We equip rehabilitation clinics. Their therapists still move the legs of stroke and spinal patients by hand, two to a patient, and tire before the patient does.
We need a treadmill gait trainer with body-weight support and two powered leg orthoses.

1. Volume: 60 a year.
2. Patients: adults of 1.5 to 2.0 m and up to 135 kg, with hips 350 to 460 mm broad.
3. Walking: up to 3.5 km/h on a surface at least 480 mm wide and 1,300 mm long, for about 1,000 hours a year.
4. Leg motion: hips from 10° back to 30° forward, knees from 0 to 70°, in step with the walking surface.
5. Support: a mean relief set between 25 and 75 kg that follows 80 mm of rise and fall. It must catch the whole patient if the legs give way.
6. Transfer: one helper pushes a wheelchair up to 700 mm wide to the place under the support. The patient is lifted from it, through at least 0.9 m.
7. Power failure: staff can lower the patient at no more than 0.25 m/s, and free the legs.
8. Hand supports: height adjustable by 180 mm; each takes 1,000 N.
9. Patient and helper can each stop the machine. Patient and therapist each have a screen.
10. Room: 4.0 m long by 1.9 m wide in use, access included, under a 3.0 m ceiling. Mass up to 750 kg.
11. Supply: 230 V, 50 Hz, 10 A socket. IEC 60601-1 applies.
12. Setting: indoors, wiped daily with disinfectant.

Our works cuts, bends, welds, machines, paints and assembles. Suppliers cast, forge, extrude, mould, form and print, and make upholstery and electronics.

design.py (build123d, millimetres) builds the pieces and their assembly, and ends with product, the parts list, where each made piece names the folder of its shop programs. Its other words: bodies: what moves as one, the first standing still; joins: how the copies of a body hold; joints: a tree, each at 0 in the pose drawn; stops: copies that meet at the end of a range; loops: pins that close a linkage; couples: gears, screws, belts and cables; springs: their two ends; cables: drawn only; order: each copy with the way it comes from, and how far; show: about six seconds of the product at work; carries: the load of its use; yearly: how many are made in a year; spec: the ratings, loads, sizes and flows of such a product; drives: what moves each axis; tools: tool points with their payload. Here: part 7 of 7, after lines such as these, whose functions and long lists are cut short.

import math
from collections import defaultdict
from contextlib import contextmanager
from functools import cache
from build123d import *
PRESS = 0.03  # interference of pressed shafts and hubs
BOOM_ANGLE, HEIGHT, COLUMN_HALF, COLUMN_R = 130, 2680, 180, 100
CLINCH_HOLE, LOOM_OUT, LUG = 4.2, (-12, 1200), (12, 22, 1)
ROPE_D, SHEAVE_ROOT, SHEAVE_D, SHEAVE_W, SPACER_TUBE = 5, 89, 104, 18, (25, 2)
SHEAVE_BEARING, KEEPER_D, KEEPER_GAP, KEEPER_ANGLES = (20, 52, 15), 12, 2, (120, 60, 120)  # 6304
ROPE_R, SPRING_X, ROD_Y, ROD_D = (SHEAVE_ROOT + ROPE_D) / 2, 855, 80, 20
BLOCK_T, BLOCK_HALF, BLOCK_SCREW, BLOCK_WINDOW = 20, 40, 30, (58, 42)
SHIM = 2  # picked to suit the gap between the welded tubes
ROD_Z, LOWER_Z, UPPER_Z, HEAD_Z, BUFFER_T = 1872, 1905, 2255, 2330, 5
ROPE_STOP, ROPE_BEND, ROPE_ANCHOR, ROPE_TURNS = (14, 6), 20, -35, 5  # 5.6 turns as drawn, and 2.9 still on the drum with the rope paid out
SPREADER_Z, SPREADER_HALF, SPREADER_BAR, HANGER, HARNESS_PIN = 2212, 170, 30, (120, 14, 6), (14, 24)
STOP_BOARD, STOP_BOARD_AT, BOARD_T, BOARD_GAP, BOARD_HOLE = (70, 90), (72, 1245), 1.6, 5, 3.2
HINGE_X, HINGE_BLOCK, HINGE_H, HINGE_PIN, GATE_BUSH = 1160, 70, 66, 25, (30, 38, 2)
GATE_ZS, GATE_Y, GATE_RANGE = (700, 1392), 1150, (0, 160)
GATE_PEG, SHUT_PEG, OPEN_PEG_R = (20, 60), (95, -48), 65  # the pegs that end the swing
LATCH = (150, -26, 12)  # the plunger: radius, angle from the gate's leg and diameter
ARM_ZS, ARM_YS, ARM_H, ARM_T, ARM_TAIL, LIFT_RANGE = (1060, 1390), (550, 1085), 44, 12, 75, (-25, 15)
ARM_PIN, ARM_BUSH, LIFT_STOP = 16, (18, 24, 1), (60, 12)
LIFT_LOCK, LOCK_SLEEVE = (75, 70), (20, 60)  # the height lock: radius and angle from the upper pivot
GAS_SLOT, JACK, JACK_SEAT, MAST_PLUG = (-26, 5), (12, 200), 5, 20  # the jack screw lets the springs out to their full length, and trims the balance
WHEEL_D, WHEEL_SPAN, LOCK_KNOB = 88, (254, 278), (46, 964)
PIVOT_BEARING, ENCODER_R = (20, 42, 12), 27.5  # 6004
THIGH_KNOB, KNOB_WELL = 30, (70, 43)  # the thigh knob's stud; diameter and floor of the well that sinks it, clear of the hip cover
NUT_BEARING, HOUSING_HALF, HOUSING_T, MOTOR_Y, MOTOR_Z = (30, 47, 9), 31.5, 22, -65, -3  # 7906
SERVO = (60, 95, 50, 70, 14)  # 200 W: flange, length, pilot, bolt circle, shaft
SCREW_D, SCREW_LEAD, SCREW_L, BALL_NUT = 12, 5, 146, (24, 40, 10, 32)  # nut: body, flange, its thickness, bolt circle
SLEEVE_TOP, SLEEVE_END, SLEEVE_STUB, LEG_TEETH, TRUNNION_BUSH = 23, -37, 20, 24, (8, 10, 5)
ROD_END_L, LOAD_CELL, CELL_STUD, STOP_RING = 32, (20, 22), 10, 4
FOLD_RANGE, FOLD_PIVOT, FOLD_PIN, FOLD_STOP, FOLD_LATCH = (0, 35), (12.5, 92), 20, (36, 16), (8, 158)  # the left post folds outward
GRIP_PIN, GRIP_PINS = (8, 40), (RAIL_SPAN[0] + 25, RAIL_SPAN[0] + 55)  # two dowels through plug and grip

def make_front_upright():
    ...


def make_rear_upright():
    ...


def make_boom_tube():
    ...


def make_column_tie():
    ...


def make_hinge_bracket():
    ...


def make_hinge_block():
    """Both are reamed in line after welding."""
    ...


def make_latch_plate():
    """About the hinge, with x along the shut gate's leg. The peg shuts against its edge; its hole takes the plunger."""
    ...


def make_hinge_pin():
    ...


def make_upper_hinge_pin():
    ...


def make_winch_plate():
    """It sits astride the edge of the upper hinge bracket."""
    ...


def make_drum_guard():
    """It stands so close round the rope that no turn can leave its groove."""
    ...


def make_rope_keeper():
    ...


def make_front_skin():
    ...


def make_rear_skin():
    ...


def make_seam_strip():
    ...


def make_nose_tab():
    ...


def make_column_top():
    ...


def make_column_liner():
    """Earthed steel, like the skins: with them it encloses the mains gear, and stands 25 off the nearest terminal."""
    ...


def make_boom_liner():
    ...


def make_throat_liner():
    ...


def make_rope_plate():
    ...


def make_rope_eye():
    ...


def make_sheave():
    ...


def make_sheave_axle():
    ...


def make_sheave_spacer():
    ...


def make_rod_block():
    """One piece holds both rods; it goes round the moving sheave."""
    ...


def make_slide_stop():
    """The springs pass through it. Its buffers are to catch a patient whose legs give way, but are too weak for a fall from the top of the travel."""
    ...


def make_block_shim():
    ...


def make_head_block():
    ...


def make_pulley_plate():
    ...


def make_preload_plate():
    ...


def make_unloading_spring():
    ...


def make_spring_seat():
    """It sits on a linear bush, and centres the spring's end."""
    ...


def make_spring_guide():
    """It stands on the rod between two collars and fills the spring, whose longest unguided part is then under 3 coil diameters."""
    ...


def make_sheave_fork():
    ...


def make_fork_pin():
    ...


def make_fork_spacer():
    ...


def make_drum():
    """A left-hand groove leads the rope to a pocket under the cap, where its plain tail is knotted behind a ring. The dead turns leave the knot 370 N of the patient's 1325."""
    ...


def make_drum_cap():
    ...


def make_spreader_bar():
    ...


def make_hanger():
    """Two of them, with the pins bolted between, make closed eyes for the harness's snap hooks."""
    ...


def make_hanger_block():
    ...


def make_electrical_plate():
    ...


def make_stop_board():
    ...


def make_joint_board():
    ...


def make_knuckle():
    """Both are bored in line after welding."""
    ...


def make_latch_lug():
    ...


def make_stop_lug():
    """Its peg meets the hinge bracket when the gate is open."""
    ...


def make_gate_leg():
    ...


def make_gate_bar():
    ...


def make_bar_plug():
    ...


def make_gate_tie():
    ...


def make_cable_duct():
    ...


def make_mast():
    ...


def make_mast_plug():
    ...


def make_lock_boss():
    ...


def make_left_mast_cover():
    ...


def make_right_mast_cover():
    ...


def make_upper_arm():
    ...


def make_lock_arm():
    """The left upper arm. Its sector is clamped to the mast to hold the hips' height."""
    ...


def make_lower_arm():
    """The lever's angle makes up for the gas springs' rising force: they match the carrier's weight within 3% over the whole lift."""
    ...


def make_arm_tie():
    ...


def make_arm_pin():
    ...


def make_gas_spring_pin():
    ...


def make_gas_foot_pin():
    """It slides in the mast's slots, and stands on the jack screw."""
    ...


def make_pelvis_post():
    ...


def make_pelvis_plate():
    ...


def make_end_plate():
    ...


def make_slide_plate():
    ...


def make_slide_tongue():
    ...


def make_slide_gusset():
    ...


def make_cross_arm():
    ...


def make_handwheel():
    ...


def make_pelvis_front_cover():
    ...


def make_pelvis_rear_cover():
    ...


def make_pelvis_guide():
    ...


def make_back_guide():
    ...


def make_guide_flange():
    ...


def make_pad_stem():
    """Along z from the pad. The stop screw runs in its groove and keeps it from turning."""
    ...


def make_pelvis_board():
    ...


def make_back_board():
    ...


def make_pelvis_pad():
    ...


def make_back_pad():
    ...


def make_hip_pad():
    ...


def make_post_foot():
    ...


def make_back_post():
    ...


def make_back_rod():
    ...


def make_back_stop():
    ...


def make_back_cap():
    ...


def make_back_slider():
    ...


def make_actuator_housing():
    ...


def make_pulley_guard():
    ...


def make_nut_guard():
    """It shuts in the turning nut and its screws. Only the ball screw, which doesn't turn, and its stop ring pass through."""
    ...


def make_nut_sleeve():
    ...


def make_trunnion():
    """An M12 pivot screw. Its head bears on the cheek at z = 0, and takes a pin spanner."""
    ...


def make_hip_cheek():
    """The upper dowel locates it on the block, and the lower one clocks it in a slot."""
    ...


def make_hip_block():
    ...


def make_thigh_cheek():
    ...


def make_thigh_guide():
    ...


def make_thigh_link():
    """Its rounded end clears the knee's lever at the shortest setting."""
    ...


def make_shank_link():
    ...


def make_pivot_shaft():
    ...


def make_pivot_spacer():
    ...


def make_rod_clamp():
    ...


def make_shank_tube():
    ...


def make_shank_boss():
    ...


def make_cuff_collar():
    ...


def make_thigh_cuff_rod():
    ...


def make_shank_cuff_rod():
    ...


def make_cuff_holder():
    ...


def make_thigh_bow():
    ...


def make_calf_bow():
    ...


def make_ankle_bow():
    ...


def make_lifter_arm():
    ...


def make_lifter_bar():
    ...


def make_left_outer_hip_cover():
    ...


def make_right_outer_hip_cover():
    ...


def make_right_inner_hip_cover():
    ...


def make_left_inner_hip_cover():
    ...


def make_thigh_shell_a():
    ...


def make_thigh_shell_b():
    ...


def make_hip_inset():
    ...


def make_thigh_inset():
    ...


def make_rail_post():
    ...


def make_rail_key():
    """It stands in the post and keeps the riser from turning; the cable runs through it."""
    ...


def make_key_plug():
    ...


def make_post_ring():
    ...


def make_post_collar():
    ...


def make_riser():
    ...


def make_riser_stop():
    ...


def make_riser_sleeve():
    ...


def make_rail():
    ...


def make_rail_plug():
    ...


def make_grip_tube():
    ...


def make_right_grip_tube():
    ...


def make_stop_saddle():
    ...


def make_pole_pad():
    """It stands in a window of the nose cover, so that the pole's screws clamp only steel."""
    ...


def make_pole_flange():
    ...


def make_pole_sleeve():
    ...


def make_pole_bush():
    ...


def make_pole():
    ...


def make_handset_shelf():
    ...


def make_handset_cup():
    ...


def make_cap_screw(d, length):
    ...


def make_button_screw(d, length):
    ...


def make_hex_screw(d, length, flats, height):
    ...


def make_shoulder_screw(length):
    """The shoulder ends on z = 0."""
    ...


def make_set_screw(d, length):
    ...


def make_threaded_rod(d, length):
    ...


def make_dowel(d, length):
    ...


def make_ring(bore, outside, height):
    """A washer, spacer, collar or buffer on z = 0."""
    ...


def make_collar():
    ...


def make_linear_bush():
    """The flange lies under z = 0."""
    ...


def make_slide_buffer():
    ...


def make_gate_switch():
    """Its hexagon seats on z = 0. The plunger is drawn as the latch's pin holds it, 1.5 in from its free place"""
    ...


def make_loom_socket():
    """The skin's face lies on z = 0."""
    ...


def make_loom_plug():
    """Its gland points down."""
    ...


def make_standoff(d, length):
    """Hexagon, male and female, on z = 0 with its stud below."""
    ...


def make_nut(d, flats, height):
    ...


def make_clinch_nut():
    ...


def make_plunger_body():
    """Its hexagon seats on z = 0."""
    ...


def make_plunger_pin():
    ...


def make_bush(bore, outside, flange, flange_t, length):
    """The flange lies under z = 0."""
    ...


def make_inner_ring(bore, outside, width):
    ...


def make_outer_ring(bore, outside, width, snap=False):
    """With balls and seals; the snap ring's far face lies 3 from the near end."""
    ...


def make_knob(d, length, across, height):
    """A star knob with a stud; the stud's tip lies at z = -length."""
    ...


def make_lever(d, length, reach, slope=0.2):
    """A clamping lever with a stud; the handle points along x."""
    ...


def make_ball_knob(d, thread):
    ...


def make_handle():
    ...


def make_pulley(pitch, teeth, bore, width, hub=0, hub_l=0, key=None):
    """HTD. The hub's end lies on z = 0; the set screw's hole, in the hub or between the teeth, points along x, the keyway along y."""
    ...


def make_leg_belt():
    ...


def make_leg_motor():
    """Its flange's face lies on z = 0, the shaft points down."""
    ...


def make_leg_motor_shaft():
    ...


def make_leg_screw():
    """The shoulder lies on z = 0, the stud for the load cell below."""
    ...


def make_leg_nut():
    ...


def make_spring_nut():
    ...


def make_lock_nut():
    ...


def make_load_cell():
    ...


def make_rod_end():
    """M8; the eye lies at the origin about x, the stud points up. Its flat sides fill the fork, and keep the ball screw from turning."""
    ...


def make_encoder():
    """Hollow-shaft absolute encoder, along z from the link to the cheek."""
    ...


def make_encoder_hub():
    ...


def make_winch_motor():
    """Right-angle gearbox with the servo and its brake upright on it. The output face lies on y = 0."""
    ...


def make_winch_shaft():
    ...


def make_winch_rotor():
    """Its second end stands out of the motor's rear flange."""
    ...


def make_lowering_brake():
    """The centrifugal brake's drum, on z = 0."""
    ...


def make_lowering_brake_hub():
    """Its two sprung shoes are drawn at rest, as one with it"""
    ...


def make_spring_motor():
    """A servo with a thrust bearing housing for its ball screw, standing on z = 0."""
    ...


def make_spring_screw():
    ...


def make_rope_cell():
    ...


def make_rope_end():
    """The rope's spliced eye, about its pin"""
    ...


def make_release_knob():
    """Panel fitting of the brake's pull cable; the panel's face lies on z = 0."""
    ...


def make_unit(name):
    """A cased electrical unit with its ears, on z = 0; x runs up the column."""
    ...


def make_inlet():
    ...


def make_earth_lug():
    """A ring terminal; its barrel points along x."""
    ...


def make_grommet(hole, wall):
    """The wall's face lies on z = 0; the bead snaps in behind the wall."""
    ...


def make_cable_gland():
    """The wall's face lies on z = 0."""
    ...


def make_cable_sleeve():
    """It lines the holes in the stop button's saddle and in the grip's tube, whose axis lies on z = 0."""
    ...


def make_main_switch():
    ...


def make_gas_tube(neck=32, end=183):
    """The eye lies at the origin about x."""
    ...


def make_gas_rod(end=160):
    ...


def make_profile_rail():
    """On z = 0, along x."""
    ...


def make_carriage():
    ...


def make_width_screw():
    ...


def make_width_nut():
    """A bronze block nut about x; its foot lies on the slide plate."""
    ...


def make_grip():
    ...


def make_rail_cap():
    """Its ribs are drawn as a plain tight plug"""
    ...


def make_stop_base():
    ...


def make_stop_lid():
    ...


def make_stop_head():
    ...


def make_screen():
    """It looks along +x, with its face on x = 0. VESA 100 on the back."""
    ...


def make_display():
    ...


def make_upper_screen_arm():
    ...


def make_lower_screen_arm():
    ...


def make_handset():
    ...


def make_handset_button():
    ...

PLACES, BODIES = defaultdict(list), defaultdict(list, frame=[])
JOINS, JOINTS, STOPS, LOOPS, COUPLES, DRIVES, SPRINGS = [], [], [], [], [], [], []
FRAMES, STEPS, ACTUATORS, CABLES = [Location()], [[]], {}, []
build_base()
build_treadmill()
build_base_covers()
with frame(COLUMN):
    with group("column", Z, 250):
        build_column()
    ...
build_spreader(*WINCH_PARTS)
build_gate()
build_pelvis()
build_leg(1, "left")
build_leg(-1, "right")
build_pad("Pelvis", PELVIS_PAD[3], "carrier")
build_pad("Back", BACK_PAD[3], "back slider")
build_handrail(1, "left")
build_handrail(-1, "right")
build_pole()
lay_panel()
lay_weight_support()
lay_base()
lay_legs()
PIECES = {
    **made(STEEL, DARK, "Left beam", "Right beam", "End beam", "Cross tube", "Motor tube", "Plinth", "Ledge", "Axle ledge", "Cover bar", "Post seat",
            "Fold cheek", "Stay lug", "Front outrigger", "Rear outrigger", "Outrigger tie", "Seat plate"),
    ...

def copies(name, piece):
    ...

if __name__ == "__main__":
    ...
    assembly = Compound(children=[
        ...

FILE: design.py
        *copies("Front upright", make_front_upright()),  # Front upright
        *copies("Rear upright", make_rear_upright()),  # Rear upright
        *copies("Boom tube", make_boom_tube()),  # Boom tube
        *copies("Rope keeper", make_rope_keeper()),  # Rope keeper
        *copies("Column tie", make_column_tie()),  # Column tie
        *copies("Hinge bracket", make_hinge_bracket()),  # Hinge bracket
        *copies("Hinge block", make_hinge_block()),  # Hinge block
        *copies("Winch plate", make_winch_plate()),  # Winch plate
        *copies("Drum guard", make_drum_guard()),  # Drum guard
        *copies("Latch plate", make_latch_plate()),  # Latch plate
        *copies("Winch motor", make_winch_motor()),  # Winch motor
        *copies("Winch shaft", make_winch_shaft()),  # Winch shaft
        *copies("Winch rotor", make_winch_rotor()),  # Winch rotor
        *copies("Lowering brake", make_lowering_brake()),  # Lowering brake
        *copies("Lowering brake hub", make_lowering_brake_hub()),  # Lowering brake hub
        *copies("Cap screw M8x25", make_cap_screw(8, 25)),  # Cap screw M8x25
        *copies("Drum", make_drum()),  # Drum
        *copies("Rope stop", make_ring(ROPE_D + 0.5, *ROPE_STOP)),  # Rope stop
        *copies("Drum cap", make_drum_cap()),  # Drum cap
        *copies("Button screw M8x20", make_button_screw(8, 20)),  # Button screw M8x20
        *copies("Large washer M8", make_ring(8.4, 24, 2)),  # Large washer M8
        *copies("Button screw M8x16", make_button_screw(8, 16)),  # Button screw M8x16
        *copies("Rod block", make_rod_block()),  # Rod block
        *copies("Guide rod", make_dowel(ROD_D, HEAD_Z + BLOCK_T - ROD_Z)),  # Guide rod
        *copies("Set screw M6x20", make_set_screw(6, 20)),  # Set screw M6x20
        *copies("Rod buffer", make_ring(ROD_D + 0.2, 40, BUFFER_T)),  # Rod buffer
        *copies("Pulley plate", make_pulley_plate()),  # Pulley plate
        *copies("Linear bush", make_linear_bush()),  # Linear bush
        *copies("Rod collar", make_collar()),  # Rod collar
        *copies("Set screw M6x6", make_set_screw(6, 6)),  # Set screw M6x6
        *copies("Unloading spring", make_unloading_spring()),  # Unloading spring
        *copies("Spring seat", make_spring_seat()),  # Spring seat
        *copies("Spring guide", make_spring_guide()),  # Spring guide
        *copies("Preload plate", make_preload_plate()),  # Preload plate
        *copies("Spring nut", make_spring_nut()),  # Spring nut
        *copies("Cap screw M5x25", make_cap_screw(5, 25)),  # Cap screw M5x25
        *copies("Head block", make_head_block()),  # Head block
        *copies("Spring motor", make_spring_motor()),  # Spring motor
        *copies("Spring screw", make_spring_screw()),  # Spring screw
        *copies("Cap screw M5x16", make_cap_screw(5, 16)),  # Cap screw M5x16
        *copies("Rope load cell", make_rope_cell()),  # Rope load cell
        *copies("Sheave fork", make_sheave_fork()),  # Sheave fork
        *copies("Fork spacer", make_fork_spacer()),  # Fork spacer
        *copies("Sheave", make_sheave()),  # Sheave
        *copies("Sheave bearing inner ring", make_inner_ring(*SHEAVE_BEARING)),  # Sheave bearing inner ring
        *copies("Sheave bearing outer ring", make_outer_ring(*SHEAVE_BEARING)),  # Sheave bearing outer ring
        *copies("Fork pin", make_fork_pin()),  # Fork pin
        *copies("Cap screw M6x40", make_cap_screw(6, 40)),  # Cap screw M6x40
        *copies("Slide stop", make_slide_stop()),  # Slide stop
        *copies("Slide buffer", make_slide_buffer()),  # Slide buffer
        *copies("Block shim", make_block_shim()),  # Block shim
        *copies("Cap screw M8x20", make_cap_screw(8, 20)),  # Cap screw M8x20
        *copies("Sheave axle", make_sheave_axle()),  # Sheave axle
        *copies("Sheave spacer", make_sheave_spacer()),  # Sheave spacer
        *copies("Axle shim", make_ring(10.5, 25, SHIM)),  # Axle shim
        *copies("Front skin", make_front_skin()),  # Front skin
        *copies("Nose tab", make_nose_tab()),  # Nose tab
        *copies("Seam strip", make_seam_strip()),  # Seam strip
        *copies("Clinch nut M3", make_clinch_nut()),  # Clinch nut M3
        *copies("Stud M6x12", make_dowel(6, 12)),  # Stud M6x12
        *copies("Lock washer", make_ring(6.4, 11, LUG[2])),  # Lock washer
        *copies("Earth lug", make_earth_lug()),  # Earth lug
        *copies("Hex nut M6", make_nut(6, 10, 5.2)),  # Hex nut M6
        *copies("Main switch", make_main_switch()),  # Main switch
        *copies("Button screw M3x10", make_button_screw(3, 10)),  # Button screw M3x10
        *copies("Rear skin", make_rear_skin()),  # Rear skin

        *copies("Mains inlet", make_inlet()),  # Mains inlet
        *copies("Loom socket", make_loom_socket()),  # Loom socket
        *copies("Loom plug", make_loom_plug()),  # Loom plug
        *copies("Button screw M3x8", make_button_screw(3, 8)),  # Button screw M3x8
        *copies("Cable gland", make_cable_gland()),  # Cable gland
        *copies("Thin nut M12x1.5", make_nut(12, 18, 6)),  # Thin nut M12x1.5
        *copies("Release knob", make_release_knob()),  # Release knob
        *copies("Thin nut M10x1", make_nut(10, 16, 5)),  # Thin nut M10x1
        *copies("Standoff M4x22", make_standoff(4, 22)),  # Standoff M4x22
        *copies("Standoff M4x23", make_standoff(4, 23)),  # Standoff M4x23
        *copies("Standoff M4x16", make_standoff(4, 16)),  # Standoff M4x16
        *copies("Column top", make_column_top()),  # Column top
        *copies("Hex screw M16x40", make_hex_screw(16, 40, 24, 10)),  # Hex screw M16x40
        *copies("Button screw M6x12", make_button_screw(6, 12)),  # Button screw M6x12
        *copies("Electrical plate", make_electrical_plate()),  # Electrical plate
        *copies("Grommet 30x4", make_grommet(30, 4)),  # Grommet 30x4
        *copies("Transformer", make_unit("Transformer")),  # Transformer
        *copies("Button screw M4x6", make_button_screw(4, 6)),  # Button screw M4x6
        *copies("Mains filter", make_unit("Mains filter")),  # Mains filter
        *copies("Contactor", make_unit("Contactor")),  # Contactor
        *copies("Drive supply", make_unit("Drive supply")),  # Drive supply
        *copies("Control supply", make_unit("Control supply")),  # Control supply
        *copies("Brake chopper", make_unit("Brake chopper")),  # Brake chopper
        *copies("Servo drive", make_unit("Servo drive")),  # Servo drive
        *copies("Belt drive", make_unit("Belt drive")),  # Belt drive
        *copies("Computer", make_unit("Computer")),  # Computer
        *copies("Board spacer", make_ring(3.2, 6, BOARD_GAP)),  # Board spacer
        *copies("Stop board", make_stop_board()),  # Stop board
        *copies("Button screw M3x12", make_button_screw(3, 12)),  # Button screw M3x12
        *copies("Button screw M4x10", make_button_screw(4, 10)),  # Button screw M4x10
        *copies("Column liner", make_column_liner()),  # Column liner
        *copies("Boom liner", make_boom_liner()),  # Boom liner
        *copies("Throat liner", make_throat_liner()),  # Throat liner
        *copies("Rope plate", make_rope_plate()),  # Rope plate
        *copies("Rope eye", make_rope_eye()),  # Rope eye
        *copies("Spreader bar", make_spreader_bar()),  # Spreader bar
        *copies("Hanger", make_hanger()),  # Hanger
        *copies("Hanger block", make_hanger_block()),  # Hanger block
        *copies("Cap screw M6x55", make_cap_screw(6, 55)),  # Cap screw M6x55
        *copies("Button screw M8x50", make_button_screw(8, 50)),  # Button screw M8x50
        *copies("Shoulder screw 10x30", make_shoulder_screw(30)),  # Shoulder screw 10x30
        *copies("Harness pin", make_ring(8.4, *HARNESS_PIN)),  # Harness pin
        *copies("Cap screw M6x20", make_cap_screw(6, 20)),  # Cap screw M6x20
        *copies("Rope end", make_rope_end()),  # Rope end
        *copies("Hinge pin", make_hinge_pin()),  # Hinge pin
        *copies("Upper hinge pin", make_upper_hinge_pin()),  # Upper hinge pin
        *copies("Gate bar", make_gate_bar()),  # Gate bar
        *copies("Bar plug", make_bar_plug()),  # Bar plug
        *copies("Cable duct", make_cable_duct()),  # Cable duct
        *copies("Gate leg", make_gate_leg()),  # Gate leg
        *copies("Gate tie", make_gate_tie()),  # Gate tie
        *copies("Knuckle", make_knuckle()),  # Knuckle
        *copies("Latch lug", make_latch_lug()),  # Latch lug
        *copies("Stop lug", make_stop_lug()),  # Stop lug
        *copies("Dowel 20x60", make_dowel(*GATE_PEG)),  # Dowel 20x60
        *copies("Gate bush", make_bush(HINGE_PIN + 0.02, *GATE_BUSH, 60)),  # Gate bush
        *copies("Gate switch", make_gate_switch()),  # Gate switch
        *copies("Plunger body", make_plunger_body()),  # Plunger body
        *copies("Plunger pin", make_plunger_pin()),  # Plunger pin
        *copies("Large washer M10", make_ring(10.5, 40, 3)),  # Large washer M10
        *copies("Gate lever", make_lever(10, 20, 65, 0.7)),  # Gate lever
        *copies("Button screw M10x20", make_button_screw(10, 20)),  # Button screw M10x20
        *copies("Mast", make_mast()),  # Mast
        *copies("Lock boss", make_lock_boss()),  # Lock boss
        *copies("Mast plug", make_mast_plug()),  # Mast plug
        *copies("Arm pin", make_arm_pin()),  # Arm pin
        *copies("Dowel 12x70", make_dowel(12, 70)),  # Dowel 12x70
        *copies("Gas spring pin", make_gas_spring_pin()),  # Gas spring pin
        *copies("Gas foot pin", make_gas_foot_pin()),  # Gas foot pin
        *copies("Jack screw", make_cap_screw(*JACK)),  # Jack screw
        *copies("Pelvis post", make_pelvis_post()),  # Pelvis post
        *copies("Lower arm", make_lower_arm()),  # Lower arm
        *copies("Arm bush", make_bush(ARM_PIN + 0.02, ARM_BUSH[0] + PRESS, *ARM_BUSH[1:], ARM_T - 1)),  # Arm bush
        *copies("Upper arm", make_upper_arm()),  # Upper arm
        *copies("Lock arm", make_lock_arm()),  # Lock arm
        *copies("Arm tie", make_arm_tie()),  # Arm tie
        *copies("Handle", make_handle()),  # Handle
        *copies("Cap screw M8x40", make_cap_screw(8, 40)),  # Cap screw M8x40
        *copies("Gas spring tube", make_gas_tube()),  # Gas spring tube
        *copies("Gas spring rod", make_gas_rod()),  # Gas spring rod
        *copies("Large washer M6", make_ring(6.4, 18, 1.6)),  # Large washer M6
        *copies("Standoff M4x62", make_standoff(4, 62)),  # Standoff M4x62
        *copies("Right mast cover", make_right_mast_cover()),  # Right mast cover
        *copies("Cap screw M10x25", make_cap_screw(10, 25)),  # Cap screw M10x25
        *copies("Left mast cover", make_left_mast_cover()),  # Left mast cover
        *copies("Lock sleeve", make_ring(10.5, *LOCK_SLEEVE)),  # Lock sleeve
        *copies("Lift lever", make_lever(10, 90, 80)),  # Lift lever
        *copies("Pelvis plate", make_pelvis_plate()),  # Pelvis plate
        *copies("Profile rail", make_profile_rail()),  # Profile rail
        *copies("Cap screw M5x20", make_cap_screw(5, 20)),  # Cap screw M5x20
        *copies("Carriage", make_carriage()),  # Carriage
        *copies("Guide flange", make_guide_flange()),  # Guide flange
        *copies("Pelvis guide", make_pelvis_guide()),  # Pelvis guide
        *copies("Slide plate", make_slide_plate()),  # Slide plate
        *copies("Slide tongue", make_slide_tongue()),  # Slide tongue
        *copies("Slide gusset", make_slide_gusset()),  # Slide gusset
        *copies("Width screw", make_width_screw()),  # Width screw
        *copies("Left width nut", make_width_nut()),  # Left width nut
        *copies("Right width nut", make_width_nut()),  # Right width nut
        *copies("End plate", make_end_plate()),  # End plate
        *copies("Button screw M6x25", make_button_screw(6, 25)),  # Button screw M6x25
        *copies("Handwheel", make_handwheel()),  # Handwheel
        *copies("Set screw M6x10", make_set_screw(6, 10)),  # Set screw M6x10
        *copies("Threaded rod M8x320", make_threaded_rod(8, 320)),  # Threaded rod M8x320
        *copies("Lock knob", make_ball_knob(LOCK_KNOB[0], 8)),  # Lock knob
        *copies("Post foot", make_post_foot()),  # Post foot
        *copies("Back post", make_back_post()),  # Back post
        *copies("Back rod", make_back_rod()),  # Back rod
        *copies("Back stop", make_back_stop()),  # Back stop
        *copies("Cap screw M6x80", make_cap_screw(6, 80)),  # Cap screw M6x80
        *copies("Standoff M5x180", make_standoff(5, 180)),  # Standoff M5x180
        *copies("Pelvis front cover", make_pelvis_front_cover()),  # Pelvis front cover
        *copies("Cover screw M5x10", make_button_screw(5, 10)),  # Cover screw M5x10
        *copies("Standoff M5x77", make_standoff(5, 77)),  # Standoff M5x77
        *copies("Pelvis rear cover", make_pelvis_rear_cover()),  # Pelvis rear cover
        *copies("Cap screw M10x16", make_cap_screw(10, 16)),  # Cap screw M10x16
        *copies("Back slider", make_back_slider()),  # Back slider
        *copies("Knob M6x20", make_knob(6, 20, 32, 14)),  # Knob M6x20
        *copies("Back cap", make_back_cap()),  # Back cap
        *copies("Back guide", make_back_guide()),  # Back guide
        *copies("Thigh link", make_thigh_link()),  # Thigh link
        *copies("Thigh guide", make_thigh_guide()),  # Thigh guide
        *copies("Dowel 8x60", make_dowel(8, 60)),  # Dowel 8x60
        *copies("Pivot shaft", make_pivot_shaft()),  # Pivot shaft
        *copies("Pivot spacer", make_pivot_spacer()),  # Pivot spacer
        *copies("Encoder", make_encoder()),  # Encoder
        *copies("Encoder hub", make_encoder_hub()),  # Encoder hub
        *copies("Actuator housing", make_actuator_housing()),  # Actuator housing
        *copies("Nut bearing inner ring", make_inner_ring(*NUT_BEARING)),  # Nut bearing inner ring
        *copies("Nut bearing outer ring", make_outer_ring(*NUT_BEARING)),  # Nut bearing outer ring
        *copies("Trunnion bush", make_ring(TRUNNION_BUSH[0] + 0.02, TRUNNION_BUSH[1] + PRESS, TRUNNION_BUSH[2])),  # Trunnion bush
        *copies("Nut sleeve", make_nut_sleeve()),  # Nut sleeve
        *copies("Sleeve pulley", make_pulley(5, LEG_TEETH, SLEEVE_STUB, 9, 35, 8)),  # Sleeve pulley
        *copies("Lock nut", make_lock_nut()),  # Lock nut
        *copies("Leg motor", make_leg_motor()),  # Leg motor
        *copies("Leg motor shaft", make_leg_motor_shaft()),  # Leg motor shaft
        *copies("Hex nut M5", make_nut(5, 8, 4.7)),  # Hex nut M5
        *copies("Cap screw M5x14", make_cap_screw(5, 14)),  # Cap screw M5x14
        *copies("Leg motor pulley", make_pulley(5, LEG_TEETH, SERVO[4], 9, 30, 8, 5)),  # Leg motor pulley
        *copies("Leg belt", make_leg_belt()),  # Leg belt
        *copies("Pulley guard", make_pulley_guard()),  # Pulley guard
        *copies("Nut guard", make_nut_guard()),  # Nut guard
        *copies("Leg screw", make_leg_screw()),  # Leg screw
        *copies("Leg nut", make_leg_nut()),  # Leg nut
        *copies("Cap screw M4x16", make_cap_screw(4, 16)),  # Cap screw M4x16
        *copies("Stop ring", make_ring(SCREW_D - 0.4, 18, STOP_RING)),  # Stop ring
        *copies("Joint load cell", make_load_cell()),  # Joint load cell
        *copies("Rod end", make_rod_end()),  # Rod end
        *copies("Thin nut M8", make_nut(8, 13, 4)),  # Thin nut M8
        *copies("Dowel 8x30", make_dowel(8, 30)),  # Dowel 8x30
        *copies("Hip block", make_hip_block()),  # Hip block
        *copies("Dowel 8x80", make_dowel(8, 80)),  # Dowel 8x80
        *copies("Hip cheek", make_hip_cheek()),  # Hip cheek
        *copies("Pivot bearing inner ring", make_inner_ring(*PIVOT_BEARING)),  # Pivot bearing inner ring
        *copies("Pivot bearing outer ring", make_outer_ring(*PIVOT_BEARING, snap=True)),  # Pivot bearing outer ring
        *copies("Button screw M6x20", make_button_screw(6, 20)),  # Button screw M6x20
        *copies("Trunnion", make_trunnion()),  # Trunnion
        *copies("Joint board", make_joint_board()),  # Joint board
        *copies("Button screw M3x16", make_button_screw(3, 16)),  # Button screw M3x16
        *copies("Shank link", make_shank_link()),  # Shank link
        *copies("Rod clamp", make_rod_clamp()),  # Rod clamp
        *copies("Thigh cheek", make_thigh_cheek()),  # Thigh cheek
        *copies("Button screw M5x20", make_button_screw(5, 20)),  # Button screw M5x20
        *copies("Cross arm", make_cross_arm()),  # Cross arm
        *copies("Button screw M8x30", make_button_screw(8, 30)),  # Button screw M8x30
        *copies("Thigh shell A", make_thigh_shell_a()),  # Thigh shell A
        *copies("Thigh inset", make_thigh_inset()),  # Thigh inset
        *copies("Thigh shell B", make_thigh_shell_b()),  # Thigh shell B
        *copies("Left outer hip cover", make_left_outer_hip_cover()),  # Left outer hip cover
        *copies("Hip inset", make_hip_inset()),  # Hip inset
        *copies("Left inner hip cover", make_left_inner_hip_cover()),  # Left inner hip cover
        *copies("Hip pad", make_hip_pad()),  # Hip pad
        *copies("Knob M8x30", make_knob(8, THIGH_KNOB, 32, 14)),  # Knob M8x30
        *copies("Thigh cuff rod", make_thigh_cuff_rod()),  # Thigh cuff rod
        *copies("Set screw M6x12", make_set_screw(6, 12)),  # Set screw M6x12
        *copies("Cuff holder", make_cuff_holder()),  # Cuff holder
        *copies("Thumb screw M6x12", make_knob(6, 12, 20, 8)),  # Thumb screw M6x12
        *copies("Thigh bow", make_thigh_bow()),  # Thigh bow
        *copies("Lifter arm", make_lifter_arm()),  # Lifter arm
        *copies("Lifter bar", make_lifter_bar()),  # Lifter bar
        *copies("Shank tube", make_shank_tube()),  # Shank tube
        *copies("Shank boss", make_shank_boss()),  # Shank boss
        *copies("Cuff collar", make_cuff_collar()),  # Cuff collar
        *copies("Dowel 6x36", make_dowel(6, 36)),  # Dowel 6x36
        *copies("Shank cuff rod", make_shank_cuff_rod()),  # Shank cuff rod
        *copies("Cuff lever", make_lever(6, 14, 40)),  # Cuff lever
        *copies("Calf bow", make_calf_bow()),  # Calf bow
        *copies("Ankle bow", make_ankle_bow()),  # Ankle bow
        *copies("Shank knob", make_knob(6, 28, 20, 8)),  # Shank knob
        *copies("Cap screw M8x30", make_cap_screw(8, 30)),  # Cap screw M8x30
        *copies("Right outer hip cover", make_right_outer_hip_cover()),  # Right outer hip cover
        *copies("Right inner hip cover", make_right_inner_hip_cover()),  # Right inner hip cover
        *copies("Pad stem", make_pad_stem()),  # Pad stem
        *copies("Pelvis board", make_pelvis_board()),  # Pelvis board
        *copies("Pelvis pad", make_pelvis_pad()),  # Pelvis pad
        *copies("Knob M6x12", make_knob(6, 12, 32, 14)),  # Knob M6x12
        *copies("Back board", make_back_board()),  # Back board
        *copies("Back pad", make_back_pad()),  # Back pad
        *copies("Post ring", make_post_ring()),  # Post ring
        *copies("Cap screw M10x35", make_cap_screw(10, 35)),  # Cap screw M10x35
        *copies("Rail post", make_rail_post()),  # Rail post
        *copies("Key plug", make_key_plug()),  # Key plug
        *copies("Rail key", make_rail_key()),  # Rail key
        *copies("Rail", make_rail()),  # Rail
        *copies("Riser sleeve", make_riser_sleeve()),  # Riser sleeve
        *copies("Grommet 20x3", make_grommet(20, 3)),  # Grommet 20x3
        *copies("Riser", make_riser()),  # Riser
        *copies("Post collar", make_post_collar()),  # Post collar
        *copies("Riser stop", make_riser_stop()),  # Riser stop
        *copies("Rail cap", make_rail_cap()),  # Rail cap
        *copies("Rail plug", make_rail_plug()),  # Rail plug
        *copies("Button screw M8x10", make_button_screw(8, 10)),  # Button screw M8x10
        *copies("Grip tube", make_grip_tube()),  # Grip tube
        *copies("Right grip tube", make_right_grip_tube()),  # Right grip tube
        *copies("Dowel 8x40", make_dowel(*GRIP_PIN)),  # Dowel 8x40
        *copies("Grip", make_grip()),  # Grip
        *copies("Stop saddle", make_stop_saddle()),  # Stop saddle
        *copies("Cable sleeve", make_cable_sleeve()),  # Cable sleeve
        *copies("Stop button base", make_stop_base()),  # Stop button base
        *copies("Stop button lid", make_stop_lid()),  # Stop button lid
        *copies("Stop button head", make_stop_head()),  # Stop button head
        *copies("Cap screw M4x50", make_cap_screw(4, 50)),  # Cap screw M4x50
        *copies("Set screw M8x12", make_set_screw(8, 12)),  # Set screw M8x12
        *copies("Rail lever", make_lever(10, 16, 150)),  # Rail lever
        *copies("Pole flange", make_pole_flange()),  # Pole flange
        *copies("Pole pad", make_pole_pad()),  # Pole pad
        *copies("Pole sleeve", make_pole_sleeve()),  # Pole sleeve
        *copies("Cap screw M6x25", make_cap_screw(6, 25)),  # Cap screw M6x25
        *copies("Pole bush", make_pole_bush()),  # Pole bush
        *copies("Pole", make_pole()),  # Pole
        *copies("Set screw M5x12", make_set_screw(5, 12)),  # Set screw M5x12
        *copies("Handset shelf", make_handset_shelf()),  # Handset shelf
        *copies("Set screw M5x8", make_set_screw(5, 8)),  # Set screw M5x8
        *copies("Handset cup", make_handset_cup()),  # Handset cup
        *copies("Button screw M5x16", make_button_screw(5, 16)),  # Button screw M5x16
        *copies("Handset", make_handset()),  # Handset
        *copies("Handset button", make_handset_button()),  # Handset button
        *copies("Lower screen arm", make_lower_screen_arm()),  # Lower screen arm
        *copies("Upper screen arm", make_upper_screen_arm()),  # Upper screen arm
        *copies("Screen", make_screen()),  # Screen
        *copies("Display", make_display()),  # Display
    ])


def gait(phase):
    """The joints at a share of one stride of 1330; the right leg runs half a stride behind."""
    hip = lambda p: 10 + 22 * math.cos(2 * math.pi * p)
    knee = lambda p: 5 + 55 * max(0, math.sin(2 * math.pi * (p - 0.5))) ** 2
    return {"left hip": hip(phase), "left knee": knee(phase), "right hip": hip(phase + 0.5), "right knee": knee(phase + 0.5),
            "lift": -3 - 1.5 * math.cos(4 * math.pi * phase), "unloading": 25 + 8 * math.cos(4 * math.pi * phase), "front roller": 1900 * phase}


product = {
    "name": "Gait rehabilitation exoskeleton trainer",
    "yearly": 60,
    "pieces": PIECES,
    "bodies": dict(BODIES),
    "joins": JOINS,
    "joints": JOINTS,
    "stops": STOPS,
    "loops": LOOPS,
    "couples": COUPLES,
    "springs": SPRINGS,
    "drives": DRIVES,
    # Supply: 230 V 10 A from the fused inlet, through the main switch, the filter and the 2.2 kVA isolating transformer. The frame is earthed at the
    #   column's foot, and from there both skins, the liner and the electrical plate by leads of their own.
    # 230 V 4 A through both contactors in series: the belt drive, whose cable runs through the base to the belt motor and its encoder.
    # 48 V 31 A (62 A for 5 s) from the drive supply, behind the same contactors, with a chopper for what the hoist feeds back: six servo drives, each on a cable of its own.
    #   Drives 1 to 4 reach the hip and knee motors (5.3 A, 16 A peak) and their encoders through the loom's connector and the gate's duct; drives 5 and 6 reach the hoist and
    #   spring motors (10 A, 30 A peak), with their encoders and brakes. Two of the winch's limit switches stop drive 5 at the ends of the rope's travel;
    #   two more, a little further out, lie in series with the first contactor's coil, and so cut the drives and shut the brake without the drive's help.
    #   Hoist and springs are set while the legs stand, so the supply never feeds all six.
    # 24 V 8 A from the control supply: the computer, the stop board, the contactors' coils and, through a third pole of both contactors and the
    #   outputs of drives 5 and 6, the two brakes, which shut without power. Through the computer: the drives' logic (CAN cable), both screens (through
    #   the base and the pole), the rope's load cell, the gate's switch and the sensor of the left post's plunger (legs and belt run only with both latched),
    #   and one sensor cable a leg (5 V 0.25 A and RS-485), to the hip's board and on to the knee's.
    #   Each joint board feeds and reads that joint's load cell and encoder.
    # Stops: each palm button's cable runs down its post to the stop board, and stays whole when the left post is folded. Either button, or the
    #   computer for the wireless handset, drops both relays and both contactors: the drives are dead and the hoist is braked.
    #   The knob on the column then lowers the patient: it pulls that brake open, and the centrifugal brake, which needs no current, limits the speed.
    "cables": CABLES,
    "order": STEPS[0],
    "tools": [{"on": "Spreader bar-1", "at": [0, 0, SPREADER_Z], "payload_kg": 135}],
    "carries": [{"on": ["Deck-1"], "newtons": 1325}, {"on": ["Spreader bar-1"], "newtons": 1325}, {"on": ["Grip tube-1"], "newtons": 1000}],
    "show": [{"move": move, "seconds": seconds} for move, seconds in (({"post latch": LATCH[2], "latch": LATCH[2]}, 0.1), ({"left post": FOLD_RANGE[1]}, 0.4),
            ({"gate": GATE_RANGE[1]}, 1), ({"drum": 200, "preload": -60, "hip width": -30}, 0.7), ({"gate": 0}, 1), ({"left post": 0}, 0.4),
            ({"post latch": 0, "latch": 0}, 0.1))]
    + [{"move": {name: round(value, 1) for name, value in gait(k / 8).items()}, "seconds": 0.25, "steady": True} for k in range(13)],
    "spec": {"size": [None, None, HEIGHT], "grams": 600000, "volts": 230, "watts": 2200},
}
